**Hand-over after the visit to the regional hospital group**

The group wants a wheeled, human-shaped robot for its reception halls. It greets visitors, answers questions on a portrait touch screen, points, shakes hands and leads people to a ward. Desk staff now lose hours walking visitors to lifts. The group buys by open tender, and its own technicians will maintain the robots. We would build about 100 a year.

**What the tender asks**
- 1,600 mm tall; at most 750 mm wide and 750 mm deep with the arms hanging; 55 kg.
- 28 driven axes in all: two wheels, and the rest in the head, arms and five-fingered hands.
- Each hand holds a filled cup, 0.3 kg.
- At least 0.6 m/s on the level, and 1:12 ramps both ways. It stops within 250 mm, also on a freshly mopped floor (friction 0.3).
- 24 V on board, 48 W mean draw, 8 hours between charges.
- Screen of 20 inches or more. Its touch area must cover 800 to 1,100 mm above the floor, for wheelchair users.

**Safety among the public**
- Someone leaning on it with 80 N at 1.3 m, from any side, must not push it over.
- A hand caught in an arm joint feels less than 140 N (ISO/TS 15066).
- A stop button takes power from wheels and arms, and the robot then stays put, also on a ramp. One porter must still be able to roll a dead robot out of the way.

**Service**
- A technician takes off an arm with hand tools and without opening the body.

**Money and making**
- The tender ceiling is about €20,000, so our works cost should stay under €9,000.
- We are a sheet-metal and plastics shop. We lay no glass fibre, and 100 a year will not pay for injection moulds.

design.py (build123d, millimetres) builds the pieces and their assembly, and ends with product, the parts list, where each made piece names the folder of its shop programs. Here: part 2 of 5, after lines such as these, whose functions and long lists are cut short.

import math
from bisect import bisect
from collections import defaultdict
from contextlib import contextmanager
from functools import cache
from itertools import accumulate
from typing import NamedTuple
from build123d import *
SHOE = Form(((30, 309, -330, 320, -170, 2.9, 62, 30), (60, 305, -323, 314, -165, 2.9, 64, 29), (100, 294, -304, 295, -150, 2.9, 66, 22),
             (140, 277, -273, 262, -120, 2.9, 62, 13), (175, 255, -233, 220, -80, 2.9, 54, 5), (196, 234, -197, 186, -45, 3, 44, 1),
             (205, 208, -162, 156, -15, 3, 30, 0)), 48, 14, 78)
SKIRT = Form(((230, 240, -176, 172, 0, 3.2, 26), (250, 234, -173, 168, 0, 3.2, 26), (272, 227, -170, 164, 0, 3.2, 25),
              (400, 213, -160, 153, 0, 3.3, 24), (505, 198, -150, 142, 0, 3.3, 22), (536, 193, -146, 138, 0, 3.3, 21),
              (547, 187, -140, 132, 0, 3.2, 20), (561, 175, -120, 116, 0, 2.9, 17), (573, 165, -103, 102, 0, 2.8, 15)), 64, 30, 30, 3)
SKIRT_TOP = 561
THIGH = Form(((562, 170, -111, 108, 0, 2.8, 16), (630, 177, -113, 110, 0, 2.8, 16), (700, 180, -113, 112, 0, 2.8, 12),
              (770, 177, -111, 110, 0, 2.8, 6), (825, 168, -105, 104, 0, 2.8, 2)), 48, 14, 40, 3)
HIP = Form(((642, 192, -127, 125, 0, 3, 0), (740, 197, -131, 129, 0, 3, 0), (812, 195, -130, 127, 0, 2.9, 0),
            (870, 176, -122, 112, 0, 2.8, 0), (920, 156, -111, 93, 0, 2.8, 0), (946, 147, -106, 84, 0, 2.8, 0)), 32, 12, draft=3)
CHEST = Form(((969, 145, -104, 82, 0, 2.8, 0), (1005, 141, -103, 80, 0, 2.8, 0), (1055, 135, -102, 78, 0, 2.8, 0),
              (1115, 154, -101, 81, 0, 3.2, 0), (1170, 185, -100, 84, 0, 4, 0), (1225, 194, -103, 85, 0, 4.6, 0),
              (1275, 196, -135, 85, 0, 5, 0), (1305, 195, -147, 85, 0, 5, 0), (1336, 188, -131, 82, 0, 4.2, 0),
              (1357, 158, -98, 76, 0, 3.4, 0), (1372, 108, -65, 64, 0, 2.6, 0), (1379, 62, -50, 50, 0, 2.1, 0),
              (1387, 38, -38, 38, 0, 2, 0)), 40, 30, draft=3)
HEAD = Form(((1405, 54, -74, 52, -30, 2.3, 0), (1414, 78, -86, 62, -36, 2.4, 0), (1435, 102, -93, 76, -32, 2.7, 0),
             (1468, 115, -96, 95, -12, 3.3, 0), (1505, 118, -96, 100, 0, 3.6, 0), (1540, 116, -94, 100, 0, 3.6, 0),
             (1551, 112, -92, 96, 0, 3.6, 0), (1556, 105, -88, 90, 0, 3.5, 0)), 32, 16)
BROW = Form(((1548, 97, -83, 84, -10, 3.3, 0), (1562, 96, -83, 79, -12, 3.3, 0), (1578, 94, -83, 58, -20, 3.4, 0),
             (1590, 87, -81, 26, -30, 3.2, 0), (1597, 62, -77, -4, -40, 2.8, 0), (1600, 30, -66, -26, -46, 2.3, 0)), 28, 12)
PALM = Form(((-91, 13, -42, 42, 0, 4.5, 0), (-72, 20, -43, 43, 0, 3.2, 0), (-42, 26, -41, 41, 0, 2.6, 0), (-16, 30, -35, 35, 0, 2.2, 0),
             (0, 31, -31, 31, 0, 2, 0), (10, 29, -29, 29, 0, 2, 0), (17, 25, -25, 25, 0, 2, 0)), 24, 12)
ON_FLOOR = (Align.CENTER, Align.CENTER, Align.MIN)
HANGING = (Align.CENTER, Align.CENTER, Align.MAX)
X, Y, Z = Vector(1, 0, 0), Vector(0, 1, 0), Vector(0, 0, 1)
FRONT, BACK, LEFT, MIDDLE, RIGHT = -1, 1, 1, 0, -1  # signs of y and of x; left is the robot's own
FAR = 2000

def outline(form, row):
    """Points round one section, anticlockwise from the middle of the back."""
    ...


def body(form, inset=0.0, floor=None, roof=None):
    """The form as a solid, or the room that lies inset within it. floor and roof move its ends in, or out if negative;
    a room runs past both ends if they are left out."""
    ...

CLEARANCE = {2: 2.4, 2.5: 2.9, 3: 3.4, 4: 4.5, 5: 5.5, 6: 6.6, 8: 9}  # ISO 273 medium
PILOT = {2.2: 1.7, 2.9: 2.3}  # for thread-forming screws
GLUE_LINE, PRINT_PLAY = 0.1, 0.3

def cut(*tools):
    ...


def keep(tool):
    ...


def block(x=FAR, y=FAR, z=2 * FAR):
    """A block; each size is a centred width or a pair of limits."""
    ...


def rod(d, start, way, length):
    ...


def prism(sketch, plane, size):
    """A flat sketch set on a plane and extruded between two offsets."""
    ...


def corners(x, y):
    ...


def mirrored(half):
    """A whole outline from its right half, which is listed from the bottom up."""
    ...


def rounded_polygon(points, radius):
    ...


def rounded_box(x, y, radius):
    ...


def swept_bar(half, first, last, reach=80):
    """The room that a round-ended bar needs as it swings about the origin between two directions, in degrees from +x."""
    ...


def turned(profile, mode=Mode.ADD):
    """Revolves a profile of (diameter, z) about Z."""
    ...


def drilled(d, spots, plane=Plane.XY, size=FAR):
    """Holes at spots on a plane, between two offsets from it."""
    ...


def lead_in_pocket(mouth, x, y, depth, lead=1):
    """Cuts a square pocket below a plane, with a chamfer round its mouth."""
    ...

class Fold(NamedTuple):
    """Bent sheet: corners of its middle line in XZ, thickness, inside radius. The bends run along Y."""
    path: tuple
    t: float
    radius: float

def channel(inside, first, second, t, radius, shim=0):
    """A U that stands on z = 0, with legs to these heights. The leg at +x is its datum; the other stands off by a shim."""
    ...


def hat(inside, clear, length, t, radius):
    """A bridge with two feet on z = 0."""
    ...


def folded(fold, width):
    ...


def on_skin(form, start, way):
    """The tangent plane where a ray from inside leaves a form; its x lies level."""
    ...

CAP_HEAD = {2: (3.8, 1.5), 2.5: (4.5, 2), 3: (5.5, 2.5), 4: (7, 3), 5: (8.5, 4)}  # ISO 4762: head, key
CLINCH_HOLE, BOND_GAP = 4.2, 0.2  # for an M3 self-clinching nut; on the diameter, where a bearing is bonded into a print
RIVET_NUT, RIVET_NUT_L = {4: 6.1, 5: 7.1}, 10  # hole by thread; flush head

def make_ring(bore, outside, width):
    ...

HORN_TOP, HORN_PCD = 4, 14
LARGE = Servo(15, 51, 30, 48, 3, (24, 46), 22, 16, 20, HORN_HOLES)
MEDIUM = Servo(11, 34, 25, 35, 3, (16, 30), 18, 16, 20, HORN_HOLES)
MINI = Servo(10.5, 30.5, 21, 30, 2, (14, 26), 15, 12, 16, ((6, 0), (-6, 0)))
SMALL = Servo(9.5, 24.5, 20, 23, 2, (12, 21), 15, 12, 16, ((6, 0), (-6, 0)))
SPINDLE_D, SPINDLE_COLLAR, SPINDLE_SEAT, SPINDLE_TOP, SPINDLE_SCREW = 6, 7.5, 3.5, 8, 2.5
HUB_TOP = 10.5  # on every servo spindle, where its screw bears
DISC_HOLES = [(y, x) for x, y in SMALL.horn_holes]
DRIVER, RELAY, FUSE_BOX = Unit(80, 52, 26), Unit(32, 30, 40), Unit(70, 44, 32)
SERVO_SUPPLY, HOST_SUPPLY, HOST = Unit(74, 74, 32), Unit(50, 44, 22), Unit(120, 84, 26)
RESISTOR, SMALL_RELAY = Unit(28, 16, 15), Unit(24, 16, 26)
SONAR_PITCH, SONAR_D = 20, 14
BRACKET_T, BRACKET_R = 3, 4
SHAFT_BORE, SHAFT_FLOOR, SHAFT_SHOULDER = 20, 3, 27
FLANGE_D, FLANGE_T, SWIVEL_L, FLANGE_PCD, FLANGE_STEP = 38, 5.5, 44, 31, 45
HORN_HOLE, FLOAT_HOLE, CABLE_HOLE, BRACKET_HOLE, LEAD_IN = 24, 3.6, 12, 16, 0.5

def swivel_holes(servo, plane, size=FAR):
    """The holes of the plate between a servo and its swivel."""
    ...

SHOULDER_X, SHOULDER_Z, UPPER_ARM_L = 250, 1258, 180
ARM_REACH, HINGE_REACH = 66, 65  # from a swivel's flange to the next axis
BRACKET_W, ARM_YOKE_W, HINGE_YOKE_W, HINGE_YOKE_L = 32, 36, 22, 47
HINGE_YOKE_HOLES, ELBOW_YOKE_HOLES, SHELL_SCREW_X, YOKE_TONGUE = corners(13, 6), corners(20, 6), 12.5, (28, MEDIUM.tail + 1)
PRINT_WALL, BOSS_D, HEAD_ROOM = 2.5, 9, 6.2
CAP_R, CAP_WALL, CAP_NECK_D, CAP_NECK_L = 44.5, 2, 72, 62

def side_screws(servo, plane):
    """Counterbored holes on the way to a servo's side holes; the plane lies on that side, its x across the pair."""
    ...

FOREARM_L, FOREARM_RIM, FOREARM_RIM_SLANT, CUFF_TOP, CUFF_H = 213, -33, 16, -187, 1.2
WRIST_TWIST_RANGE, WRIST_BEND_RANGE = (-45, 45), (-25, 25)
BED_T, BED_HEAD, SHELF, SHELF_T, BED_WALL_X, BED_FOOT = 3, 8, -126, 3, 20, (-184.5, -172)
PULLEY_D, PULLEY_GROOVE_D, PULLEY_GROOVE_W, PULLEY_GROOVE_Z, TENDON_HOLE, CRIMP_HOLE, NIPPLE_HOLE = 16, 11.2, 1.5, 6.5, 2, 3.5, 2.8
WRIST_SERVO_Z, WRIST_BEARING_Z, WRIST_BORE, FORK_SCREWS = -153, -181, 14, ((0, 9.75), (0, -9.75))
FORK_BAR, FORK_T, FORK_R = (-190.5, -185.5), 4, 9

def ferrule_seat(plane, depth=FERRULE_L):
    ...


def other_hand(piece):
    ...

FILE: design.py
def make_wrist_fork():
    """The idler's leg stands off by the print's play, and springs in under its screws."""
    inside = MINI.depth / 2 + HORN_TOP
    holes = [(0, u - FOREARM_L) for u, _ in MINI.horn_holes]
    with BuildPart() as fork:
        with BuildSketch(Plane.XZ):
            with Locations((0, -FOREARM_L)):
                Circle(FORK_R)
                Rectangle(2 * FORK_R, FOREARM_L + FORK_BAR[1], align=(Align.CENTER, Align.MIN))
        extrude(amount=inside + FORK_T, both=True)
        keep(block(y=(-inside - PRINT_PLAY - BRACKET_T, inside + BRACKET_T)))
        lead_in_pocket(Plane((0, 0, -FOREARM_L - FORK_R), X, -Z), 4 * FORK_R, (-inside, inside + PRINT_PLAY), FOREARM_L + FORK_R + FORK_BAR[0])
        turned([(0, FORK_BAR[0]), (23, FORK_BAR[0]), (SHAFT_SHOULDER, FORK_BAR[1]), (SHAFT_SHOULDER, WRIST_BEARING_Z), (0, WRIST_BEARING_Z)])
        drilled(WRIST_BORE, [(0, 0)])
        drilled(CLEARANCE[2.5], FORK_SCREWS)
        drilled(CLEARANCE[2], holes, Plane.XZ)
    return fork.part


# ---------------------------------------------------------------- hand: its back toward +x, its thumb toward -y

PALM_L, PALM_FLOOR, KNUCKLES, KNUCKLE_BAR = 100, 13, (-30, -10, 10, 30), 78
FINGER_T, FINGER_W, FINGER_CORNER, TONGUE_W, TONGUE_R, FINGER_PLAY, SLOT_ROOF = 17, 18, 5, 10, 4.8, 0.3, 7
SEGMENTS, CURL, FINGER_POSE, FINGER_PIN = (36, 26, 24), 70, 10, 3
# One wire closes a finger. A like spring in each joint opens it onto its heel, keeps the wire taut and shares the curl evenly
TENDON_ARM, DUCT_X, MOUTH_R, CRIMP_Z, HEEL = 6, -5.4, 5, -16, (2, 6.5)
COIL_WIRE, COIL_D, COIL_TURNS, COIL_PITCH, COIL_LEG, COIL_PRELOAD, COIL_SLOT = 0.7, 6.5, 6, 0.75, 13, 50, 5.9  # 16 to 39 N mm
THUMB_WAY, THUMB_BACK = Vector(0.27, 0.3, 0.92), Vector(0, -1, 0)
THUMB = Plane((-26, -44, -60), THUMB_WAY.cross(THUMB_BACK).cross(THUMB_WAY), THUMB_WAY)
DUCT_L, SEAT_DEPTH = 10, 17  # in the palm: from a duct's mouth to its sheath, and on into the hollow
PALM_DUCTS = [Plane(THUMB.location * Pos(DUCT_X, 0, SLOT_ROOF) * Rot(0, -14, 0)), *[Plane(Pos(DUCT_X, y, SLOT_ROOF - PALM_L) * Rot(0, 18, 0)) for y in KNUCKLES]]
PALM_SEAT, PALM_RIB_Y = Plane((-MINI.width / 2, 0, -MINI.side_row), Y, -X), 9.5
# The wrist servo's case sits in a socket, ribbed to three sides of the palm, whose walls take the wrist's torque; two screws only keep it there
PALM_SOCKET_X, PALM_SOCKET_Y, PALM_SOCKET_Z = (-MINI.width / 2, MINI.width / 2 + PRINT_PLAY), MINI.depth + PRINT_PLAY, (-MINI.tail - 1, -9)
HAND_COVER_T, HAND_COVER_SCREWS, HAND_COVER_SEAT = 3.5, ((-20, -82), (20, -82)), 18.5


def duct(mouth, length):
    """Cuts a wire's duct along a plane's z, with a bell mouth that bends the wire gently at full curl."""
    r, angle = TENDON_HOLE / 2, math.radians(CURL / 2)
    lip, throat = (r + MOUTH_R * (1 - math.cos(angle)), 0), (r, MOUTH_R * math.sin(angle))
    with BuildSketch(Plane.XZ, mode=Mode.PRIVATE) as profile:
        with BuildLine():
            Polyline(throat, (r, length), (0, length), (0, -2), (lip[0], -2), lip)
            RadiusArc(lip, throat, MOUTH_R)
        make_face()
    cut(mouth.location * Solid.revolve(profile.sketch.face(), 360, Axis.Z))


def leg_pocket(joint, toward):
    """Cuts the pocket for one leg of a joint's spring, up or down from its pin."""
    back = (COIL_D + COIL_WIRE) / 2
    cut(joint.location * block((back - 2, back), COIL_SLOT, (0, toward * (COIL_LEG + 1))))


def palm_socket():
    with BuildPart(mode=Mode.PRIVATE) as socket:
        add(block((PALM_SOCKET_X[0] - BED_T, PALM_SOCKET_X[1] + BED_T), PALM_SOCKET_Y + 2 * BED_T, PALM_SOCKET_Z))
        add([block((-50, 0), (k * PALM_RIB_Y, k * (PALM_RIB_Y + BED_T)), PALM_SOCKET_Z) for k in (1, -1)])
        add(block(PRINT_WALL, 100, PALM_SOCKET_Z))
        add(prism(rounded_box(22, 10, 4), PALM_SEAT, (0, 30)))  # round the screws
    return socket.part


@cache
def make_left_palm():
    with BuildPart() as palm:
        with BuildSketch(THUMB.offset(SLOT_ROOF + 1)):  # ball of the thumb
            Circle(11.5)
        with BuildSketch(THUMB.offset(36)):
            Circle(16)
        with BuildSketch(THUMB.offset(60)), Locations((-7, 0)):
            Circle(6)
        loft()
        add(THUMB.location * knuckle(SLOT_ROOF + 2))
        add(body(PALM))
        cut(body(PALM, PRINT_WALL).cut(block(z=(-FAR, PALM.rows[0][0] + PALM_FLOOR)), palm_socket()))
        lead_in_pocket(Plane.XY.offset(PALM_SOCKET_Z[1]), PALM_SOCKET_X, PALM_SOCKET_Y, PALM_SOCKET_Z[1] - PALM_SOCKET_Z[0], LEAD_IN)
        with BuildSketch(Plane.XZ):
            with Locations((0, -PALM_L)):
                Circle(FINGER_T / 2)
                Rectangle(FINGER_T, PALM_L + PALM.rows[0][0], align=(Align.CENTER, Align.MIN))
        extrude(amount=KNUCKLE_BAR / 2, both=True)
        slot = TONGUE_W / 2 + FINGER_PLAY
        cut(*[block(FINGER_T + 2, (y - slot, y + slot), (-FAR, SLOT_ROOF - PALM_L)) for y in KNUCKLES])
        drilled(FINGER_PIN - 0.05, [(0, -PALM_L)], Plane.XZ)
        for mouth in PALM_DUCTS:
            duct(mouth, DUCT_L)
            ferrule_seat(mouth.offset(DUCT_L), SEAT_DEPTH)
        for joint in (THUMB, *[Plane((0, y, -PALM_L)) for y in KNUCKLES]):
            leg_pocket(joint, 1)
        cut(prism(swept_bar(FORK_R + 1, 90 + WRIST_BEND_RANGE[0], 90 + WRIST_BEND_RANGE[1]), Plane.XZ, MINI.depth + 2 * (HORN_TOP + FORK_T + PRINT_PLAY)))
        cut(prism(rounded_box(52, (-74, -34), 10), Plane.YZ, (0, 40)))  # the wires are threaded through this window
        drilled(5.5, [(0, u) for u, _ in MINI.horn_holes], Plane.XZ)  # for the driver
        side_screws(MINI, PALM_SEAT)
        drilled(PILOT[2.2], HAND_COVER_SCREWS, Plane.YZ, (8, 30))
    return palm.part


def make_right_palm():
    return other_hand(make_left_palm())


@cache
def make_left_hand_cover():
    with BuildPart() as cover:
        add(prism(rounded_polygon(mirrored([(33, -88), (33, -42), (20, -26)]), 8), Plane.YZ, (0, 50)))
        keep(body(PALM, -HAND_COVER_T))
        cut(body(PALM))
        drilled(CLEARANCE[2], HAND_COVER_SCREWS, Plane.YZ)
        drilled(4.8, HAND_COVER_SCREWS, Plane.YZ, (HAND_COVER_SEAT, 30))
    return cover.part


def make_right_hand_cover():
    return other_hand(make_left_hand_cover())


def knuckle(length):
    """A length of finger that ends in a fork, whose pin lies on the Y axis."""
    with BuildPart(mode=Mode.PRIVATE) as part:
        add(prism(rounded_box(FINGER_T, FINGER_W, FINGER_CORNER), Plane.XY, (-FINGER_T / 2, length)))
        cut(block(z=(-FAR, 0)) - rod(FINGER_T, (0, -FAR, 0), Y, 2 * FAR))
        cut(block(y=TONGUE_W + 2 * FINGER_PLAY, z=(-FAR, SLOT_ROOF)))
        drilled(FINGER_PIN - 0.05, [(0, 0)], Plane.XZ)
    return part.part


def tongue():
    """The upper end of a segment: relieved for the fork above it, with a tongue that turns on the pin."""
    cut(prism(swept_bar(FINGER_T / 2 + 0.6, 88, 94 + CURL), Plane.XZ, FAR))
    with BuildSketch(mode=Mode.PRIVATE) as eye:
        Circle(TONGUE_R)
        Rectangle(2 * TONGUE_R, 10, align=(Align.CENTER, Align.MAX))
        Polygon((0, -10), (HEEL[1], -10), (HEEL[1], SLOT_ROOF), (HEEL[0], SLOT_ROOF), (0, TONGUE_R), align=None)
        Circle((FINGER_PIN + FINGER_PLAY) / 2, mode=Mode.SUBTRACT)
    add(prism(eye.sketch, Plane.XZ, TONGUE_W))
    cut(block(y=COIL_SLOT, z=(-SLOT_ROOF, FAR)))
    leg_pocket(Plane.XY, -1)


def finger_segment(length):
    with BuildPart() as segment:
        add(Pos(0, 0, -length) * knuckle(length - 5.5))
        tongue()
        leg_pocket(Plane.XY.offset(-length), 1)
        for z, inward in ((-SLOT_ROOF, -Z), (SLOT_ROOF - length, Z)):
            duct(Plane((DUCT_X, 0, z), X, inward), length / 2 - SLOT_ROOF)
    return segment.part


def make_finger_root():
    return finger_segment(SEGMENTS[0])


def make_finger_middle():
    return finger_segment(SEGMENTS[1])


def make_finger_tip():
    with BuildPart() as tip:
        add(prism(rounded_box(FINGER_T, FINGER_W, FINGER_CORNER + 1.5), Plane.XY, (-SEGMENTS[2], -5.5)))
        fillet(tip.edges().group_by(Axis.Z)[0], 6)
        tongue()
        duct(Plane((DUCT_X, 0, -SLOT_ROOF), X, -Z), -CRIMP_Z - SLOT_ROOF)
        drilled(CRIMP_HOLE, [(0, CRIMP_Z)], Plane.YZ, (-FINGER_T, DUCT_X + 2))  # pocket for the wire's crimp
    return tip.part


def spring_legs():
    """Root and direction of the upper and the lower leg."""
    return [(Vector(COIL_D / 2, k * COIL_TURNS * COIL_PITCH / 2, 0).rotate(Axis.Y, angle), (Z * -k).rotate(Axis.Y, angle))
            for k, angle in ((-1, 0), (1, FINGER_POSE))]


def make_finger_spring():
    with BuildPart() as spring:
        with BuildSketch(Plane.XZ):
            Circle((COIL_D + COIL_PITCH) / 2)
            Circle((COIL_D - COIL_PITCH) / 2, mode=Mode.SUBTRACT)
        extrude(amount=(COIL_TURNS + 1) * COIL_PITCH / 2, both=True)
        add([rod(COIL_WIRE, root, along, COIL_LEG) for root, along in spring_legs()])
    return spring.part


# ---------------------------------------------------------------- neck and head

BEAM_Z = 1332  # underside of the shoulder beam
NOD_Z = BEAM_Z + SWIVEL_L + HINGE_REACH
TURN_RANGE, NOD_RANGE, EYE_RANGE = (-60, 60), (-20, 20), (-10, 10)
COLLAR_D, COLLAR_TOP, COLLAR_SCREWS = 86, 1412, ((0, 34), (0, -34))
FLARE_D, FLARE_Z, FLARE_H = 98, 1386, 6
HEAD_WALL, VISOR_T, VISOR_TAPE, BROW_Z, SEAM = 4, 2, 0.17, 1541, 0.3
HEAD_PLATE_Z, HEAD_PLATE_T = NOD_Z + HINGE_YOKE_L, 3
HEAD_LUGS, BROW_POSTS = corners(85, 22), ((55, 46), (-55, 46))
EYE_X, EYE_Y, EYE_Z, EYE_R, EYE_D, EYE_HOLE, IRIS = 43, -45, 1501, 50, 66, 50, (24, 46)
EYE_BACK, LED_T = math.sqrt(EYE_R**2 - (EYE_D / 2) ** 2), 2
EYE_FACE = Plane((EYE_BACK, 0, EYE_Z - HEAD_PLATE_Z), Y, X)  # in the frame of the eye's servo
VISOR_EDGE, VISOR_END = mirrored([(0, 1471), (34, 1460), (84, 1461), (104, 1473), (135, 1520), (135, 1580)]), 48
EAR_EDGE = ((-36, 1474), (30, 1474), (66, 1540), (-36, 1532))  # y, z
EAR_FACE, EAR_RIB_PITCH, EAR_GROOVE = Plane((121, 0, 1505), (0.02, 1, 0), (1, -0.02, -0.03)), 13, (44, 4, 1.2)
BROW_WINDOW, BROW_WINDOW_Z, BROW_WINDOW_PITCH, BROW_WINDOWS, BROW_RECESS = (22, 10), 1573, 28, 5, 0.8


def make_neck_collar():
    foot = BEAM_Z + BRACKET_T
    with BuildPart() as collar:
        turned([(COLLAR_D - 2 * PRINT_WALL, foot), (COLLAR_D, foot), (COLLAR_D, FLARE_Z), (FLARE_D, FLARE_Z), (FLARE_D, FLARE_Z + 1.5),
                (COLLAR_D, FLARE_Z + FLARE_H), (COLLAR_D, COLLAR_TOP - 1), (COLLAR_D - 2, COLLAR_TOP), (COLLAR_D - 2 * PRINT_WALL, COLLAR_TOP)])
        add([block(14, (side * 29, side * (COLLAR_D / 2 - 1.5)), (foot, foot + 3)) for side in (1, -1)])
        drilled(CLEARANCE[3], COLLAR_SCREWS, size=(foot, foot + 3))
    return collar.part


def eye_servo_screws():
    return [(side * EYE_X + k * SMALL.pitch / 2, EYE_Y + row) for side in (LEFT, RIGHT) for k, row in zip((1, -1), SMALL.rows)]


def make_head_plate():
    with BuildPart() as plate:
        extrude(rounded_box(184, (-60, 56), 24), HEAD_PLATE_T)
        drilled(3, [*HINGE_YOKE_HOLES, *BROW_POSTS])
        drilled(CLEARANCE[3], HEAD_LUGS)
        drilled(CLEARANCE[2], eye_servo_screws())
        drilled(SPINDLE_COLLAR + 1, [(side * EYE_X, EYE_Y) for side in (LEFT, RIGHT)])
        drilled(24, [(0, -36), (0, 34), (52, 10), (-52, 10)])  # for cables, and lighter
    return plate.part


def visor_outline(grow=0.0):
    with BuildSketch(mode=Mode.PRIVATE) as sketch:
        add(rounded_polygon(VISOR_EDGE, 22))
        if grow:
            offset(amount=grow)
    return sketch.sketch


def make_visor():
    with BuildPart() as visor:
        add(prism(visor_outline(), Plane.XZ, (VISOR_END, 150)))
        keep(block(z=(0, BROW_Z)))
        drilled(EYE_HOLE, [(side * EYE_X, EYE_Z) for side in (LEFT, RIGHT)], Plane.XZ)
        keep(body(HEAD))
        cut(body(HEAD, VISOR_T))
    return visor.part


@cache
def head_shell():
    lugs = [block((math.copysign(79, x), math.copysign(130, x)), (y - 6, y + 6), (HEAD_PLATE_Z - 10, HEAD_PLATE_Z)) for x, y in HEAD_LUGS]
    with BuildPart() as shell:
        add(prism(rounded_polygon(EAR_EDGE, 5), Plane.YZ, (95, 130)))  # the ear plates flare toward their tips
        split(bisect_by=EAR_FACE, keep=Keep.BOTTOM)
        chamfer(shell.faces().sort_by(Axis.X)[-1].edges(), 2)
        with BuildSketch(EAR_FACE), Locations(*[(5 + k * EAR_RIB_PITCH / 2, k * EAR_RIB_PITCH) for k in (-1, 0, 1)]):
            SlotOverall(*EAR_GROOVE[:2])
        extrude(amount=-EAR_GROOVE[2], mode=Mode.SUBTRACT)
        mirror(about=Plane.YZ)
        add(body(HEAD))
        cut(body(HEAD, HEAD_WALL).cut(*lugs))
        keep(block(z=(0, BROW_Z)))
        ways = [(-Z).rotate(Axis.X, angle) for angle in NOD_RANGE]
        with BuildSketch(Plane.YZ):  # room for the collar as the head nods
            Polygon((0, NOD_Z), *[(80 * way.Y, NOD_Z + 80 * way.Z) for way in ways], align=None)
        extrude(amount=COLLAR_D / 2 + 1.7, both=True, mode=Mode.SUBTRACT)
        for way in ways:
            cut(rod(COLLAR_D + 4, Z * NOD_Z + way, way, 80))
            cut(rod(FLARE_D + 4, Z * NOD_Z + way * (NOD_Z - FLARE_Z - FLARE_H), way, 30))
        drilled(PILOT[2.9], HEAD_LUGS, size=(HEAD_PLATE_Z - 8, HEAD_PLATE_Z))
    return shell.part


def make_head_front():
    with BuildPart() as face:
        add(head_shell())
        keep(block(y=(-FAR, -SEAM / 2)))
        cut(prism(visor_outline(-6), Plane.XZ, (VISOR_END + 6, 150)))
        cut(prism(visor_outline(SEAM), Plane.XZ, (VISOR_END - SEAM, 150)) - body(HEAD, VISOR_T + VISOR_TAPE))  # rebate for the visor
    return face.part


def make_head_back():
    with BuildPart() as back:
        add(head_shell())
        keep(block(y=(SEAM / 2, FAR)))
    return back.part


def make_brow_cap():
    seat = HEAD_PLATE_Z + HEAD_PLATE_T
    with BuildPart() as cap:
        add(body(HEAD))
        keep(block(z=(BROW_Z + SEAM, FAR)))
        add(body(BROW))
        with BuildSketch(mode=Mode.PRIVATE) as windows, Locations((0, BROW_WINDOW_Z)), GridLocations(BROW_WINDOW_PITCH, 0, BROW_WINDOWS, 1):
            RectangleRounded(*BROW_WINDOW, 2)
        cut(*[window - body(BROW, BROW_RECESS) for window in prism(windows.sketch, Plane.XZ, (40, 120)).solids()])
        cut(body(HEAD, PRINT_WALL, roof=PRINT_WALL))
        cut(body(BROW, PRINT_WALL, roof=PRINT_WALL))
        add([rod(11, (x, y, seat), Z, 120) & body(BROW, 1) for x, y in BROW_POSTS])
        add([rod(11, (x, y, seat), Z, BROW.rows[0][0] - 1 - seat) for x, y in BROW_POSTS])
        drilled(CLEARANCE[3], BROW_POSTS, size=(seat, seat + 3))
        drilled(HEAD_ROOM + 0.6, BROW_POSTS, size=(seat + 3, FAR))
    return cap.part


def eye_dome():
    with BuildSketch(Plane.XZ, mode=Mode.PRIVATE) as profile:
        with BuildLine():
            Polyline((0, EYE_R - EYE_BACK), (0, -2), (EYE_D / 2, -2), (EYE_D / 2, 0))
            RadiusArc((0, EYE_R - EYE_BACK), (EYE_D / 2, 0), EYE_R)
        make_face()
    return Solid.revolve(profile.sketch.face(), 360, Axis.Z)


def make_eye():
    with BuildPart() as eye:
        add(EYE_FACE.location * eye_dome().cut(Pos(0, 0, 1) * make_ring(*IRIS, 20), rod(5, (0, sum(IRIS) / 4, -3), Z, 5)))
        with BuildSketch(Plane.XY.offset(HUB_TOP)):
            Circle(SMALL.horn / 2 + 1)
            Rectangle(EYE_BACK - 1, 12, align=(Align.MIN, Align.CENTER))
        extrude(amount=BRACKET_T)
        drilled(CAP_HEAD[SPINDLE_SCREW][0] + PRINT_PLAY, [(0, 0)])  # centred on the horn's screw
        drilled(CLEARANCE[2], DISC_HOLES)
    return eye.part


def make_eye_diffuser():
    with BuildPart() as diffuser:
        add(eye_dome())
        keep(Pos(0, 0, 1 + LED_T) * make_ring(IRIS[0] + 2 * GLUE_LINE, IRIS[1] - 2 * GLUE_LINE, 20))
    return diffuser.part


# ---------------------------------------------------------------- chassis and drive

PLATE_T, CHASSIS_TOP = 5, 30
WHEEL_D, WHEEL_W, TRACK = 175, 45, 405
WHEEL_WINDOW = ((177, 253), 160)
# A castor stands as far out in each corner as the shoe cover lets it: x, y and the slant of its bridge
CASTOR_SEATS = [(side * x, y, side * slant) for x, y, slant in ((192, -242, 30), (150, 204, -48)) for side in (LEFT, RIGHT)]
CASTORS = [seat[:2] for seat in CASTOR_SEATS]
CASTOR_H, CASTOR_D, CASTOR_TRAIL, CASTOR_HOLES, CASTOR_WELL = 70, 50, 23, corners(24, 24), 102
BRIDGE, BRIDGE_W = hat(104, CASTOR_H - CHASSIS_TOP, 160, 4, 4), 66
# Anti-tip feet hang 10 mm over the floor at toes, sides and heel, and take over from the castors when someone leans on the robot.
FEET = [(side * x, y) for x, y in ((112, -288), (278, -165), (238, 112), (55, 286)) for side in (LEFT, RIGHT)]
FOOT_D, FOOT_H, FOOT_EDGE, FOOT_RECESS = 20, 15, 2, (10, 8)
# The safety edge and its rail, counted inward from the shoe cover's lower edge
RIM_Z, RIM_PROUD, RAIL_LIP, RAIL_WEB, RAIL_FLANGE, RAIL_T, RAIL_SLOT, RAIL_SCREW = 16, 10, 2, (5, 7), 19, 2, 6, 13.5
MOTOR_X, MOTOR_SQUARE, MOTOR_L, MOTOR_PILOT, MOTOR_PCD = 165, 80, 106, 36, 94
MOTOR_OFFSET, BRAKE_D, BRAKE_L = 15, 56, 30  # the motor's axis lies above the gearhead's shaft
MOTOR_HOLES = [(MOTOR_OFFSET + x, y) for x, y in corners(MOTOR_PCD / math.sqrt(8), MOTOR_PCD / math.sqrt(8))]
AXLE_D, AXLE_SHOULDER, AXLE_L, KEY_W, KEY_L, KEY_Z = 12, 9, 35, 4, 18, 22  # key: DIN 6885 4 x 4
KEY_SEAT, KEYWAY_TO = AXLE_D / 2 - 2.5, AXLE_D / 2 + 1.8
HUB_FLANGE_D, HUB_FLANGE_TOP, HUB_SPIGOT, HUB_END, HUB_HOLES, WHEEL_WEB = 58, 19, 30, 36, corners(15.5, 15.5), 8
CRADLE_T, CRADLE_INSIDE, CRADLE_W, CRADLE_Z = 4, 119, 160, 54
CRADLE_X = MOTOR_X - CRADLE_INSIDE / 2
CRADLE = channel(CRADLE_INSIDE, 40, 92, CRADLE_T, 4)
# Each cradle slides straight up and down on two posts, so that neither braking nor driving takes load off its wheel.
# The wheel follows the floor 12 mm down and 11 mm up; the foot or crest of a 1:12 ramp asks 9.5. It presses 130 N on the level, 110 N at the foot.
GUIDE_X, GUIDE_Y, GUIDE_D, GUIDE_TAP, TAP_RUN_OUT, SUSPENSION_RANGE = 140, 62, 12, 14, 4, (-12, 11)
BUSH_D, BUSH_L, BUSH_SQUARE, BUSH_FLANGE, BUSH_SEAT, BUSH_HOLES = 21, 57, 32, 6, 2, corners(11.3, 11.3)  # LMK12L
GUIDE_L = CRADLE_Z + CRADLE_T + BUSH_L + SUSPENSION_RANGE[1] - CHASSIS_TOP
DROOP_STOP_L, SPRING_CAP_D, SPRING_CAP_T = CRADLE_Z + SUSPENSION_RANGE[0] - CHASSIS_TOP, 30, 4
SPRING_D, SPRING_WIRE, SPRING_COILS, SPRING_FREE, SPRING_FITTED = 26, 1.8, 8, 108, BUSH_L - BUSH_FLANGE + SUSPENSION_RANGE[1]
# One Bowden cable draws the hand levers of both brakes together: its sheath bears on the left one, its wire pulls the right one.
LEVER_Z, LEVER_L, LEVER_T, LEVER_PIN, LEVER_SWING, RELEASE_STROKE = 6 - MOTOR_L - BRAKE_L, 62, 3, 2.5, 6.5, 14
RELEASE_D, RELEASE_L, RELEASE_STEM, RELEASE_PROUD, KNOB_D, KNOB_TAP = 12, 45, 6, 3, 25, 9
BATTERY, BATTERY_Y, STRAP_X, STRAP_W, STRAP_SCREW = (200, 110, 80), -160, 55, 24, 68
STRAP_L, STRAP_T = 152, 1.5
STRAP, BATTERY_TRAY = hat(BATTERY[1] + 0.4, BATTERY[2], STRAP_L, STRAP_T, STRAP_T), channel(BATTERY[0] + 0.4, 20, 20, STRAP_T, STRAP_T)
POST_D, POST_TAP, POSTS, DECK_Z = 14, 18, ((148, -100), (-148, -100), (148, 105), (-148, 105)), 230
TRAY_T, TRAY_STANDOFF, COVER_STANDOFF, TRAY_LEGS = 2, 130, 40, ((112, -125), (-112, -125), (112, 118), (-112, 118))
TRAY_TOP = CHASSIS_TOP + TRAY_STANDOFF + TRAY_T
LIDAR_Y, LIDAR_D, LIDAR_H, LIDAR_HOLES, LIDAR_FEET = -70, 76, 41, corners(20, 20), corners(46, 20)
LIDAR_BRACKET = hat(64, 23, 108, 2, 2)
TRUNK_HOLE, GROMMET_ROOM = 50, 60
BOARD, BOARD_T, BOARD_HOLES, BOARD_STANDOFF, BASE_BOARD_Y = (120, 80), 1.6, corners(55, 35), 10, 78
DRIVERS = [Pos(side * 96, -55) * Rot(0, 0, 90) for side in (LEFT, RIGHT)]
TRAY_WAYS, EDGE_LEAD = ((0, 0), (98, 30), (-98, 30)), (0, 285)


def ears(unit, places):
    return [tuple((place * Pos(x, y)).position)[:2] for place in places for x, y in unit.ears]


def strap_screws():
    return [(x, BATTERY_Y + y) for x, y in corners(STRAP_X, STRAP_SCREW)]


def plan_points(inset):
    ring = outline(SHOE, SHOE.rows[0])
    points = [p + Z.cross(ring[(k + 1) % len(ring)] - ring[k - 1]).normalized() * inset for k, p in enumerate(ring)]
    return [(round(p.X, 1), round(p.Y, 1)) for p in points]


@cache
def chassis_plan(inset):
    """Arcs that follow the shoe cover's lower edge, so that plate and rail take a foot on the toe and a knock on the rim."""
    points = plan_points(inset)
    with BuildSketch(mode=Mode.PRIVATE) as plan:
        with BuildLine():
            for k in range(0, len(points), 2):
                ThreePointArc(points[k - 1], points[k], points[k + 1])
        make_face()
    return plan.sketch


def rail_screws():
    return plan_points(RAIL_SCREW)[1::2]


def guide_spots(side):
    return [(side * GUIDE_X, face * GUIDE_Y) for face in (FRONT, BACK)]


def make_chassis():
    with BuildPart() as plate:
        with BuildSketch():
            add(chassis_plan(RAIL_WEB[1]))
            with Locations((0, BATTERY_Y)):  # for lightness; the battery tray closes it
                RectangleRounded(BATTERY[0] - 44, BATTERY[1] - 6, 10, mode=Mode.SUBTRACT)
            for side in (LEFT, RIGHT):
                add(rounded_box([side * x for x in WHEEL_WINDOW[0]], WHEEL_WINDOW[1], 6), mode=Mode.SUBTRACT)
        extrude(amount=PLATE_T)
        drilled(CASTOR_WELL, CASTORS)
        drilled(CLEARANCE[8], POSTS)
        drilled(CLEARANCE[6], corners(GUIDE_X, GUIDE_Y))
        drilled(5, FEET)
        drilled(CLEARANCE[4], TRAY_LEGS)
        drilled(4, strap_screws() + rail_screws())
        drilled(CABLE_HOLE, [EDGE_LEAD])
    return plate.part


def make_castor_bridge():
    with BuildPart() as bridge:
        folded(BRIDGE, BRIDGE_W)
        drilled(CLEARANCE[6], CASTOR_HOLES)
    return bridge.part

def make_castor_plate():
    with BuildPart() as plate:
        extrude(rounded_box(60, 60, 5), -2)
        turned([(0, -2), (29, -2), (37, -5.6), (8, -5.6), (8, -12.2), (12, -12.2), (7, -14), (0, -14)])  # ball race and king pin
        drilled(6.2, CASTOR_HOLES)
    return plate.part


def make_castor_fork():
    axle = (-CASTOR_TRAIL, CASTOR_D / 2 - CASTOR_H)
    with BuildPart() as fork:
        add(prism(rounded_polygon([(-20, -10), (axle[0] - 9, axle[1] - 7), (axle[0] + 5, axle[1] - 7), (20, -18), (20, -10)], 1.5), Plane.XZ, 29))
        cut(block(y=25, z=(-FAR, -12)))
        turned([(0, -10), (40, -10), (37, -5.8), (0, -5.8)])
        drilled(8.2, [(0, 0)])
        add(rod(6, (axle[0], -18, axle[1]), Y, 36))
    return fork.part


def make_castor_wheel():
    with BuildPart() as wheel:
        Cylinder(CASTOR_D / 2, 20)
        fillet(wheel.edges().filter_by(GeomType.CIRCLE), 3)
        Cylinder(7.5, 24.6)
        Hole(3.1)
    return wheel.part


def make_anti_tip_foot():
    with BuildPart() as foot:
        Cylinder(FOOT_D / 2, FOOT_H, align=ON_FLOOR)
        chamfer(foot.edges().sort_by(Axis.Z)[-1], FOOT_EDGE)
        drilled(CLEARANCE[5], [(0, 0)])
        drilled(FOOT_RECESS[0], [(0, 0)], size=(FOOT_H - FOOT_RECESS[1], FOOT_H))
    return foot.part


def rim_band(outer, inner, z):
    """A hoop round the chassis, between two insets."""
    return prism(Face(chassis_plan(outer).wire(), [chassis_plan(inner).wire()]), Plane.XY, z)


def rim_foot():
    """The T by which the rubber sits in its rail."""
    middle = (RIM_Z + CHASSIS_TOP) / 2
    return [rim_band(0, RAIL_LIP, (middle - RAIL_SLOT / 2, middle + RAIL_SLOT / 2)), rim_band(RAIL_LIP, RAIL_WEB[0], (RIM_Z + RAIL_T, CHASSIS_TOP - RAIL_T))]


def make_rubber_rim():
    """A switching edge all round: it is what meets a foot, a wall or a door first."""
    with BuildPart() as rim:
        add([rim_band(-RIM_PROUD, 0, (RIM_Z, CHASSIS_TOP)), *rim_foot()])
    return rim.part


def make_rim_rail():
    """The edge's C rail backs it over its whole height; its flange is screwed under the chassis."""
    seat = CHASSIS_TOP - PLATE_T
    with BuildPart() as rail:
        add([rim_band(0, RAIL_WEB[1], (RIM_Z, CHASSIS_TOP)), rim_band(RAIL_WEB[1], RAIL_FLANGE, (seat - RAIL_T, seat))])
        cut(*rim_foot())
        cut(block(RAIL_SLOT, (0, FAR)))  # the lead leaves between its ends
        drilled(CLEARANCE[4], rail_screws())
    return rail.part


def make_motor_cradle():
    axle, (low, high) = WHEEL_D / 2 - CRADLE_Z, (CRADLE.path[0][1], CRADLE.path[-1][1])
    with BuildPart() as cradle:
        folded(CRADLE, CRADLE_W)
        with BuildSketch(Plane.YZ):
            Polygon(*mirrored([(CRADLE_W / 2, 0), (CRADLE_W / 2, low), (MOTOR_SQUARE / 2 + 3, high)]), align=None)
        extrude(amount=CRADLE_INSIDE, both=True, mode=Mode.INTERSECT)
        drilled(MOTOR_PILOT + 0.4, [(0, axle)], Plane.YZ, (0, FAR))
        cut(block((0, FAR), 17, (axle, FAR)))  # the motor's shaft drops in here
        drilled(CLEARANCE[5], [(y, axle + z) for z, y in MOTOR_HOLES], Plane.YZ, (0, FAR))
        drilled(BRAKE_D + 6, [(0, axle + MOTOR_OFFSET)], Plane.YZ, (-FAR, 0))
        guides = [(x - CRADLE_X, y) for x, y in guide_spots(LEFT)]
        drilled(GUIDE_D + 2, guides)
        drilled(4, [(x + u, y + v) for x, y in guides for u, v in BUSH_HOLES])
    return cradle.part


def make_guide_bush():
    with BuildPart() as bush:
        extrude(rounded_box(BUSH_SQUARE, BUSH_SQUARE, 4), BUSH_FLANGE)
        Cylinder(BUSH_D / 2, BUSH_L, align=ON_FLOOR)
        drilled(GUIDE_D + 0.04, [(0, 0)])
        drilled(CLEARANCE[4], BUSH_HOLES)
        drilled(8, BUSH_HOLES, size=(BUSH_SEAT, BUSH_FLANGE))
    return bush.part


def tapped_bar(d, length, thread, core, depth):
    """A round bar on z = 0 with a tapped hole in each end."""
    with BuildPart() as bar:
        Cylinder(d / 2, length, align=ON_FLOOR)
        chamfer(bar.edges().filter_by(GeomType.CIRCLE), LEAD_IN)
        for hole, deep in ((thread, depth), (core, depth + TAP_RUN_OUT)):
            drilled(hole, [(0, 0)], size=(0, deep))
            drilled(hole, [(0, 0)], size=(length - deep, length))
    return bar.part


def make_guide_post():
    return tapped_bar(GUIDE_D, GUIDE_L, 6, 5, GUIDE_TAP)


def make_spring_cap():
    return make_ring(CLEARANCE[6], SPRING_CAP_D, SPRING_CAP_T)


def make_wheel_spring():
    return make_ring(SPRING_D - 2 * SPRING_WIRE, SPRING_D, SPRING_FITTED)


def make_gearmotor():
    with BuildPart() as motor:
        with BuildSketch(), Locations((MOTOR_OFFSET, 0)):
            RectangleRounded(MOTOR_SQUARE, MOTOR_SQUARE, 5)
        extrude(amount=-54)
        with Locations((MOTOR_OFFSET, 0)):
            Cylinder(MOTOR_SQUARE / 2 - 2, MOTOR_L, align=HANGING)
            Cylinder(BRAKE_D / 2, MOTOR_L + BRAKE_L, align=HANGING)
        Cylinder(MOTOR_PILOT / 2, 3, align=ON_FLOOR)
        drilled(5, MOTOR_HOLES, size=(-12, 0))
        drilled(15.1, [(0, 0)], size=(-30, 3))
        drilled(LEVER_PIN + 0.1, [(0, LEVER_Z)], Plane.YZ)
    return motor.part


def make_brake_lever():
    """A stirrup round the brake, which rocks about X."""
    inside = BRAKE_D / 2 + 1
    with BuildPart() as lever:
        with BuildSketch():
            Circle(inside + 5)
            Rectangle(12, LEVER_L + 6, align=(Align.CENTER, Align.MIN))
            Circle(inside, mode=Mode.SUBTRACT)
        extrude(amount=LEVER_T / 2, both=True)
        keep(block(y=(-4, FAR)))
        add([rod(LEVER_PIN, (side * (inside + 2), 0, 0), X * -side, 8) for side in (1, -1)])
        drilled(2.5, [(0, LEVER_L)])
    return lever.part


def make_release_housing():
    """Its flange bears on the inside of the heel, whose outer face is z = 0."""
    with BuildPart() as housing:
        add(rod(RELEASE_D - 0.2, (0, 0, RELEASE_PROUD), -Z, RELEASE_PROUD + RELEASE_L))
        add(rod(24, (0, 0, -3.6), -Z, 2))
        add(block((0, 16), 8, (-32, -12)))  # its switch
        drilled(RELEASE_STEM + 0.1, [(0, 0)], size=(-10, RELEASE_PROUD))
        drilled(RELEASE_STEM + 2.2, [(0, 0)], size=(-14 - RELEASE_STROKE, -10))
        drilled(TENDON_HOLE, [(0, 0)])
    return housing.part


def make_release_plunger():
    with BuildPart() as plunger:
        add(rod(RELEASE_STEM, (0, 0, RELEASE_PROUD + KNOB_TAP + 1), -Z, RELEASE_PROUD + KNOB_TAP + RELEASE_STROKE + 11))
        add(rod(RELEASE_STEM + 2, (0, 0, -10 - RELEASE_STROKE), -Z, 4))
    return plunger.part


def make_release_knob():
    with BuildPart() as knob:
        with Locations((0, 0, 10)):
            Sphere(KNOB_D / 2)
        keep(block(z=(0, FAR)))
        drilled(RELEASE_STEM, [(0, 0)], size=(0, KNOB_TAP + 1))
    return knob.part


def key_shape():
    with BuildSketch(mode=Mode.PRIVATE) as key, Locations((0, KEY_Z)):
        SlotOverall(KEY_L, KEY_W, rotation=90)
    return prism(key.sketch, Plane.YZ, (KEY_SEAT, KEY_SEAT + KEY_W))


def make_gearmotor_shaft():
    with BuildPart() as shaft:
        turned([(0, -29.9), (15, -29.9), (15, AXLE_SHOULDER), (AXLE_D - 0.02, AXLE_SHOULDER), (AXLE_D - 0.02, AXLE_L - LEAD_IN), (AXLE_D - 1, AXLE_L),
                (0, AXLE_L)])
        cut(key_shape())
        drilled(5, [(0, 0)], size=(AXLE_L - 12, AXLE_L))
    return shaft.part


def make_key():
    with BuildPart() as key:
        add(key_shape())
    return key.part


def make_wheel_hub():
    with BuildPart() as hub:
        turned([(AXLE_D, AXLE_SHOULDER), (HUB_FLANGE_D, AXLE_SHOULDER), (HUB_FLANGE_D, HUB_FLANGE_TOP), (HUB_SPIGOT, HUB_FLANGE_TOP),
                (HUB_SPIGOT, HUB_END - 1), (HUB_SPIGOT - 2, HUB_END), (AXLE_D, HUB_END)])
        cut(block((0, KEYWAY_TO), KEY_W))
        drilled(5, HUB_HOLES)
    return hub.part


def make_drive_wheel():
    inner = (TRACK - WHEEL_W) / 2 - MOTOR_X
    with BuildPart() as wheel:
        add(rod(WHEEL_D, (0, 0, inner), Z, WHEEL_W))
        fillet(wheel.edges().filter_by(GeomType.CIRCLE), 10)
        drilled(WHEEL_D - 45, [(0, 0)], size=(0, HUB_FLANGE_TOP))
        drilled(WHEEL_D - 45, [(0, 0)], size=(HUB_FLANGE_TOP + WHEEL_WEB, FAR))
        drilled(HUB_SPIGOT + 0.1, [(0, 0)])
        drilled(CLEARANCE[5], HUB_HOLES)
    return wheel.part


def make_battery():
    with BuildPart() as battery:
        Box(*BATTERY, align=ON_FLOOR)
        fillet(battery.edges(), 4)
    return battery.part


def make_battery_tray():
    with BuildPart() as tray:
        folded(BATTERY_TRAY, STRAP_L)
        drilled(CLEARANCE[4], corners(STRAP_X, STRAP_SCREW))
    return tray.part


def make_battery_strap():
    with BuildPart() as strap:
        folded(STRAP, STRAP_W)
        drilled(CLEARANCE[4], [(side * STRAP_SCREW, 0) for side in (1, -1)])
    return strap.part


def make_deck_post():
    return tapped_bar(POST_D, DECK_Z - CHASSIS_TOP, 8, 6.8, POST_TAP)


def tray_nuts():
    return [*ears(DRIVER, DRIVERS), *[(x, LIDAR_Y + y) for x, y in LIDAR_FEET], *[(x, BASE_BOARD_Y + y) for x, y in BOARD_HOLES]]


def make_tray():
    with BuildPart() as tray:
        extrude(rounded_box(256, (-138, 130), 12), TRAY_T)
        drilled(CLEARANCE[4], TRAY_LEGS)
        drilled(CLINCH_HOLE, tray_nuts())
        drilled(TRUNK_HOLE, TRAY_WAYS)
    return tray.part


def make_lidar_bracket():
    with BuildPart() as bracket:
        folded(LIDAR_BRACKET, 56)
        drilled(CLEARANCE[3], LIDAR_HOLES + LIDAR_FEET)
        drilled(CABLE_HOLE, [(0, 0)])
    return bracket.part


def make_lidar():
    with BuildPart() as lidar:
        turned([(0, 0), (LIDAR_D, 0), (LIDAR_D, 20), (LIDAR_D - 8, 20), (LIDAR_D - 8, 22), (LIDAR_D - 3, 22), (LIDAR_D - 5, LIDAR_H - 3),
                (LIDAR_D - 12, LIDAR_H), (0, LIDAR_H)])
        drilled(3, LIDAR_HOLES, size=(0, 7))
    return lidar.part


# ---------------------------------------------------------------- deck and mast

DECK_T = 8
DECK_TOP = DECK_Z + DECK_T
MAST_X, TUBE, TUBE_WALL, TUBE_R, FOOT_HOLES = 75, 25, 2, 3, corners(100, 42)
MAST_Z, KEY_WAY = DECK_TOP + PLATE_T, 8.5
SWING_X = SHOULDER_X - ARM_REACH - SWIVEL_L  # the swing servo's face
BEAM_W, BEAM_FOOT, BEAM_CABLE_X, STRUT_Z = 90, 1194, 33, 1212
BEAM = Fold(tuple((side * (SWING_X + BRACKET_T / 2), z) for side, z in
                  ((-1, BEAM_FOOT), (-1, BEAM_Z + BRACKET_T / 2), (1, BEAM_Z + BRACKET_T / 2), (1, BEAM_FOOT))), BRACKET_T, 3)
STRUT_L = SWING_X - MAST_X - TUBE / 2
DECK_UNITS = {"fuses": ("Fuse box", FUSE_BOX, Pos(-38, -88)), "precharge": ("Precharge resistor", RESISTOR, Pos(74, -122)),
              "precharge relay": ("Precharge relay", SMALL_RELAY, Pos(24, -122)),
              "first relay": ("Stop relay", RELAY, Pos(40, -88)), "second relay": ("Stop relay", RELAY, Pos(100, -88)),
              "servos": ("Servo supply", SERVO_SUPPLY, Pos(62, 98)), "host": ("Host supply", HOST_SUPPLY, Pos(-62, 98))}
# The drop sensors look out under the skirt's hem and meet the floor 345 mm beyond the front castors and 400 mm beyond the rear ones;
# a stop from 0.7 m/s takes 190 mm.
DROP_AT, DROP_SPLAY, DROP_DIP, DROP_D, DROP_L = (179, 87), 12, 28, 12, 24
DROP_SENSORS = [Pos(x, y) * Rot(0, 0, math.copysign(90 - math.copysign(DROP_SPLAY, x), y)) for x, y in corners(*DROP_AT)]
DROP_LENS = Plane((0, 0, 11), Y, X.rotate(Axis.Y, DROP_DIP))
DROP_SCREWS, DROP_NOTCH = ((-14, 12.5), (-14, -12.5)), ((6, 60), 14)
# Heights at which each shell's two ribs are screwed to the mast
RIB_LEVELS = {(SKIRT, FRONT): (300, 525), (SKIRT, BACK): (325, 500), (THIGH, FRONT): (585, 770), (THIGH, BACK): (660, 745),
              (HIP, FRONT): (845, 897), (HIP, BACK): (870, 923), (CHEST, FRONT): (985, 1175), (CHEST, BACK): (1010, 1295)}
RAIL_LEVELS, RAIL_Y, RAIL_W, TIE_X, TIE_FRONT, TIE_W, TIE_T = (700, 1072), 4.5, 16, 27, 9, 4.8, 1.2
SCREEN_SCREWS, PACK_LEVELS = ((5, 1045), (5, 1100)), (1072, 1255)
HANGER_LEVELS, HANGER_D, HANGER_L, HOOK_DROP, HOOK_PLAY = (1030, 1115), 4, 30, 2.5, 0.4  # the screen hangs on these pins while it is screwed on


def swing_plane(side):
    return Plane((side * SWING_X, 0, SHOULDER_Z), -Z, X * side)


def make_deck():
    with BuildPart() as deck:
        extrude(rounded_box(420, (-140, 150), 85), DECK_T)
        drilled(CLEARANCE[8], POSTS)
        drilled(KEY_WAY, TRAY_LEGS)  # over the screws of the shoe covers
        drilled(6, FOOT_HOLES)
        drilled(GROMMET_ROOM, [(0, 0)])
        drilled(3, [spot for _, unit, place in DECK_UNITS.values() for spot in ears(unit, [place])])
        for place in DROP_SENSORS:
            drilled(3, DROP_SCREWS, Plane(place))
            cut(prism(rounded_box(*DROP_NOTCH, 3), Plane(place), FAR))
    return deck.part


def make_drop_sensor_holder():
    with BuildPart() as holder:
        extrude(rounded_box((-22, -5), 33, 3), BRACKET_T)
        add(block((-20, -6), 10, (0, 15)))
        add(rod(DROP_D + 2 * PRINT_WALL, DROP_LENS.from_local_coords((0, 0, -2)), -DROP_LENS.z_dir, 18))
        drilled(DROP_D, [(0, 0)], DROP_LENS, (-DROP_L, 0))
        drilled(CLEARANCE[3], DROP_SCREWS)
    return holder.part


def make_mast_foot():
    with BuildPart() as foot:
        extrude(rounded_box(228, 112, 12), PLATE_T)
        drilled(CLEARANCE[6], FOOT_HOLES)
        drilled(TRUNK_HOLE, [(0, 0)])
    return foot.part


def square_tube(length):
    inside = TUBE - 2 * TUBE_WALL
    extrude(rounded_box(TUBE, TUBE, TUBE_R) - rounded_box(inside, inside, TUBE_R - TUBE_WALL), length)


def make_mast_tube():
    def levels(face):
        return [z for (_, side), pair in RIB_LEVELS.items() if side == face for z in pair]

    with BuildPart() as tube:
        square_tube(BEAM_Z - MAST_Z)
        drilled(CLEARANCE[4], [(0, z - MAST_Z) for z in levels(FRONT)], Plane.XZ, (0, TUBE))
        drilled(KEY_WAY, [(0, z - MAST_Z) for z in levels(FRONT)], Plane.XZ, (-TUBE, 0))  # the screw passes, and bears on the front wall
        drilled(RIVET_NUT[4], [(0, z - MAST_Z) for z in (*levels(BACK), *PACK_LEVELS)], Plane.XZ, (-TUBE, 0))
        drilled(RIVET_NUT[5], [(y, z - MAST_Z) for y, z in SCREEN_SCREWS], Plane.YZ)
        drilled(HANGER_D, [(0, z - MAST_Z) for z in HANGER_LEVELS], Plane.YZ)
    return tube.part


def make_cable_rail():
    with BuildPart() as rail:
        Box(2 * MAST_X - TUBE, RAIL_W, BRACKET_T, align=ON_FLOOR)
        drilled(7, [(side * (TIE_X + TIE_T / 2), 0) for side in (LEFT, RIGHT)])
    return rail.part


def make_cable_tie():
    with BuildPart() as tie:
        with BuildSketch():
            for grow, mode in ((TIE_T, Mode.ADD), (0, Mode.SUBTRACT)):
                add(rounded_box(2 * (TIE_X + grow), (-TIE_FRONT - grow, RAIL_Y + BRACKET_T + grow), 2 + grow), mode=mode)
        extrude(amount=TIE_W / 2, both=True)
    return tie.part


def make_shoulder_strut():
    with BuildPart() as strut:
        square_tube(STRUT_L)
        drilled(3.4, [(0, STRUT_L / 2)], Plane.XZ, (0, TUBE))  # vent for welding
    return strut.part


def make_shoulder_beam():
    with BuildPart() as beam:
        folded(BEAM, BEAM_W)
        for side in (LEFT, RIGHT):
            swivel_holes(LARGE, swing_plane(side), (0, BRACKET_T))
        swivel_holes(MEDIUM, Plane.XY.offset(BEAM_Z), (0, BRACKET_T))
        drilled(3, COLLAR_SCREWS, Plane.XY.offset(BEAM_Z))
        drilled(CABLE_HOLE, [(BEAM_CABLE_X, 0)], Plane.XY.offset(BEAM_Z))
    return beam.part


# ---------------------------------------------------------------- body shells

SHELL_T = 3
LIDAR_HOLE, POST_HOLE, SHOE_HEM = LIDAR_D + 6, POST_D + 2, CHASSIS_TOP + 1
HEM_BAND_W, HEM_BAND_T = 24, 1.5
TOE, TOE_WAY, TOE_BEZEL_H, TOE_PAD_GAP, TOE_PAD_T, TOE_LEDGE, TOE_END = (192, 84), Vector(0.36, -1, 0), 3, 7, 2, 6, 8
TOE_PLANE = Plane((194, -282, 102), Z.cross(TOE_WAY), TOE_WAY)
BUMPER_D, CONTACT_D, CONTACT_HEAD, CAMERA_D, PRESENCE_D, LEAD_HOLE = 12, 10, 20, 14, 10, 8
GRILLE_RINGS, GRILLE_HOLE = ((0, 1), (6, 6), (19, 14), (26, 20)), 4  # radius, count
POD, POD_Z = (23, 22, 32), 500  # half axes
DEPTH_D, DEPTH_L, PRESENCE_X = 12, 20, 24
SONAR_Z, SONARS = 618, {FRONT: (LEFT, RIGHT), BACK: (LEFT, RIGHT, MIDDLE)}
HIP_EDGE = [(31, 570), (124, 745), (160, 792), (260, 848)]
SCREEN_WINDOW, BRACKET_WINDOW = (343, (1205, 1305), 9), (190, (1003, 1142), 9)
ARM_HOLE, NECK_HOLE, PACK_WAY_D, PACK_WAY_Z, SCREW_WAY = CAP_NECK_D + 6, COLLAR_D + 3, 60, 1120, 9
RIB_T, RIB_BAR, RIB_POST, RIB_WALL, RIB_PAD, RIB_PAD_T = 5, 22, 20, 3, (50, 28), 4.5
# An H profile joins front and back along each side
STRIP_FACE, STRIP_BACK, STRIP_WEB = (8, 1), (20, 1.5), 0.5  # width and thickness of its flanges
STRIPS = {SKIRT: (233, 540), THIGH: (566, 800), HIP: (822, 942), CHEST: (972, 1150)}  # from and to which height
STRIP_HALF = {SKIRT: FRONT, THIGH: FRONT, HIP: FRONT, CHEST: BACK}  # that it is glued to; the chest's leave the way to the screen's screws open
GROOVE_X, GROOVE_FOOT, GROOVE_W, GROOVE_DEPTH = 166, 1300, 4, 0.6
CAMERA_BEZEL, CAMERA_BEZEL_H = (66, 36), 2
HIP_BORDER_W, HIP_BORDER_H, HIP_BORDER_SPAN = 12, 3, 270
POD_NUB, POD_NUB_Z = (14, 8), 458  # diameter, height
PATCH, PATCH_INLAY, PATCH_H = (58, 56), (44, 42), 3


@cache
def bumper_plane(side):
    point, way = TOE_PLANE.origin, TOE_WAY
    return on_skin(SHOE, (side * point.X, point.Y, point.Z), (side * way.X, way.Y, 0))


@cache
def contact_plane(side):
    return on_skin(SHOE, (side * 40, 0, 95), (0, 1, 0))


@cache
def release_plane():
    return on_skin(SHOE, (80, 0, 160), (0, 1, 0))


@cache
def speaker_plane(side):
    return on_skin(SKIRT, (side * 108, 0, 474), (0, -1, 0))


@cache
def sonar_plane(side, face):
    if face == FRONT:
        return on_skin(THIGH, (side * 91, 0, SONAR_Z), (0, -1, 0))
    return on_skin(THIGH, (0, 62, SONAR_Z), X * side if side else Y)


@cache
def pod_plane():
    return Plane(on_skin(SKIRT, (0, 0, POD_Z), (0, -1, 0)).origin, X, -Y)


def depth_plane():
    """It looks forward and 32 degrees down out of the pod, and sees the floor over the robot's whole width from 0.1 to 2 m ahead of the toes."""
    return Plane(pod_plane().origin + Vector(0, -24, -16), X, (0, -0.85, -0.53))


@cache
def camera_plane():
    """It looks up at the face of whoever uses the screen; its wide lens sees down to 10 degrees below level."""
    return on_skin(CHEST, (0, 0, 1339), (0, -1, 0))


def presence_plane():
    return camera_plane().shift_origin(camera_plane().from_local_coords((PRESENCE_X, 0)))


@cache
def patch_plane(side):
    return on_skin(CHEST, (side * 114, -70, 1300), (0, 0, 1))


def patch_frame(side):
    plane = patch_plane(side)
    return Plane(plane.origin, Y.cross(plane.z_dir), plane.z_dir)


def grille_holes():
    return [(r * math.cos(2 * math.pi * k / count), r * math.sin(2 * math.pi * k / count)) for r, count in GRILLE_RINGS for k in range(count)]


def rib_posts(form, face):
    return [(side * MAST_X, z) for z in RIB_LEVELS[form, face] for side in (LEFT, RIGHT)]


def shell_holes(form, face):
    """The holes that are drilled in a formed shell: diameter, plane on its outside, spots on that plane."""
    sides, centre, holes = (LEFT, RIGHT), [(0, 0)], []
    if form is SHOE:
        holes += [(CLEARANCE[4], Plane.XY.offset(SHOE.rows[-1][0]), [(x, y) for x, y in TRAY_LEGS if y * face > 0])]
        if face == FRONT:
            return holes + [(BUMPER_D, bumper_plane(s), centre) for s in sides]
        return holes + [(CONTACT_D, contact_plane(s), centre) for s in (*sides, MIDDLE)] + [(RELEASE_D, release_plane(), centre)]
    if (form, face) == (SKIRT, FRONT):
        holes += [(GRILLE_HOLE, speaker_plane(s), grille_holes()) for s in sides] + [(CABLE_HOLE, pod_plane(), centre)]
    if form is THIGH:
        holes += [(SONAR_D, sonar_plane(s, face), [(k * SONAR_PITCH / 2, 0) for k in (1, -1)]) for s in SONARS[face]]
    if (form, face) == (CHEST, FRONT):
        holes += [(CAMERA_D, camera_plane(), centre), (PRESENCE_D, presence_plane(), centre)] + [(LEAD_HOLE, patch_plane(s), centre) for s in sides]
    if face == BACK:
        spots = rib_posts(form, face) + [(s * MAST_X, z) for z in PACK_LEVELS for s in sides if form is CHEST]
        holes += [(SCREW_WAY, Plane(on_skin(form, (x, 0, z), (0, 1, 0)).origin, X, Y), centre) for x, z in spots]
    return holes


def drill_shell(form, face):
    tools = [rod(d, plane.from_local_coords((u, v, 5)), -plane.z_dir, 14) for d, plane, spots in shell_holes(form, face) for u, v in spots]
    if tools:
        cut(*tools)


def shoe_slots(face):
    """Width and end of each slot that runs in from the seam, for the posts, the lidar and the trunk."""
    middle = (LIDAR_HOLE, 0, LIDAR_Y) if face == FRONT else (TRUNK_HOLE, 0, 2)
    return [middle, *[(POST_HOLE, x, y) for x, y in POSTS if y * face > 0]]


def shoe_cover(face):
    with BuildPart() as cover:
        add(body(SHOE))
        keep(block(y=(face * SEAM, face * FAR), z=(SHOE_HEM, FAR)))
        cut(body(SHOE, SHELL_T, roof=SHELL_T))
        with BuildSketch(Plane.XY.offset(SHOE.rows[-1][0])):
            for width, x, y in shoe_slots(face):
                with Locations((x, 0)):
                    SlotCenterToCenter(2 * abs(y), width, rotation=90)
        extrude(amount=10, both=True, mode=Mode.SUBTRACT)
        drill_shell(SHOE, face)
    return cover.part


def make_shoe_cover_front():
    return shoe_cover(FRONT)


def make_shoe_cover_back():
    return shoe_cover(BACK)


def hem_band(face):
    with BuildPart() as band:
        add(body(SHOE, -GLUE_LINE - HEM_BAND_T))
        keep(block(y=(face * SEAM, face * FAR), z=(SHOE_HEM, SHOE_HEM + HEM_BAND_W)))
        cut(body(SHOE, -GLUE_LINE))
    return band.part


def toe_outline(shrink):
    """Inside the bezel's edge the ends draw in further than top and bottom."""
    with BuildSketch(mode=Mode.PRIVATE) as sketch:
        SlotOverall(TOE[0] - 2 * (shrink + TOE_END * bool(shrink)), TOE[1] - 2 * shrink)
    return sketch.sketch


@cache
def make_left_toe_bezel():
    with BuildPart() as bezel:
        add(prism(toe_outline(0) - toe_outline(2 * TOE_LEDGE), TOE_PLANE, (-110, 60)))
        keep(body(SHOE, -TOE_BEZEL_H))
        cut(body(SHOE, -GLUE_LINE / 2))
    return bezel.part


@cache
def make_toe_cushion():
    with BuildPart() as cushion:
        add(prism(toe_outline(TOE_LEDGE) - toe_outline(2 * TOE_LEDGE), TOE_PLANE, (-110, 60)))
        keep(body(SHOE, -TOE_PAD_GAP))
        cut(body(SHOE, -TOE_BEZEL_H))
    return cushion.part


@cache
def make_left_toe_pad():
    """The bumper for what passes over the rim: a panel on soft foam, which about 15 N push onto the switch behind its middle."""
    with BuildPart() as pad:
        add(prism(toe_outline(TOE_LEDGE), TOE_PLANE, (-110, 60)))
        keep(body(SHOE, -TOE_PAD_GAP - TOE_PAD_T))
        cut(body(SHOE, -TOE_PAD_GAP))
    return pad.part


def make_right_toe_bezel():
    return other_hand(make_left_toe_bezel())


def make_right_toe_pad():
    return other_hand(make_left_toe_pad())


CONTACT_L, CONTACT_H = 12, 3


def make_charge_contact():
    with BuildPart() as contact:
        turned([(0, -CONTACT_L), (CONTACT_D - 1.2, -CONTACT_L), (CONTACT_D - 0.2, LEAD_IN - CONTACT_L), (CONTACT_D - 0.2, 0),
                (CONTACT_HEAD, 0), (CONTACT_HEAD, CONTACT_H), (0, CONTACT_H)])
    return contact.part


def half_shell(form, face, *openings):
    with BuildPart() as shell:
        add(body(form))
        keep(block(y=(face * SEAM, face * FAR)))
        cut(body(form, SHELL_T))
        if openings:
            cut(*openings)
        drill_shell(form, face)
    return shell.part


def make_skirt_front():
    return half_shell(SKIRT, FRONT, block(z=(SKIRT_TOP, FAR)))


def make_skirt_back():
    return half_shell(SKIRT, BACK, block(z=(SKIRT_TOP, FAR)))


def make_thigh_front():
    return half_shell(THIGH, FRONT)


def make_thigh_back():
    return half_shell(THIGH, BACK)


def leg_opening(side):
    """What is cut from the hip for one thigh, seen from the front."""
    points = [(side * x, z) for x, z in [(HIP_EDGE[-1][0], HIP_EDGE[0][1]), *HIP_EDGE[::-1]]]
    return rounded_polygon(points[::side], 14)


def make_hip_front():
    return half_shell(HIP, FRONT, *[prism(leg_opening(side), Plane.XZ, FAR) for side in (LEFT, RIGHT)])


def make_hip_back():
    return half_shell(HIP, BACK, *[prism(leg_opening(side), Plane.XZ, FAR) for side in (LEFT, RIGHT)])
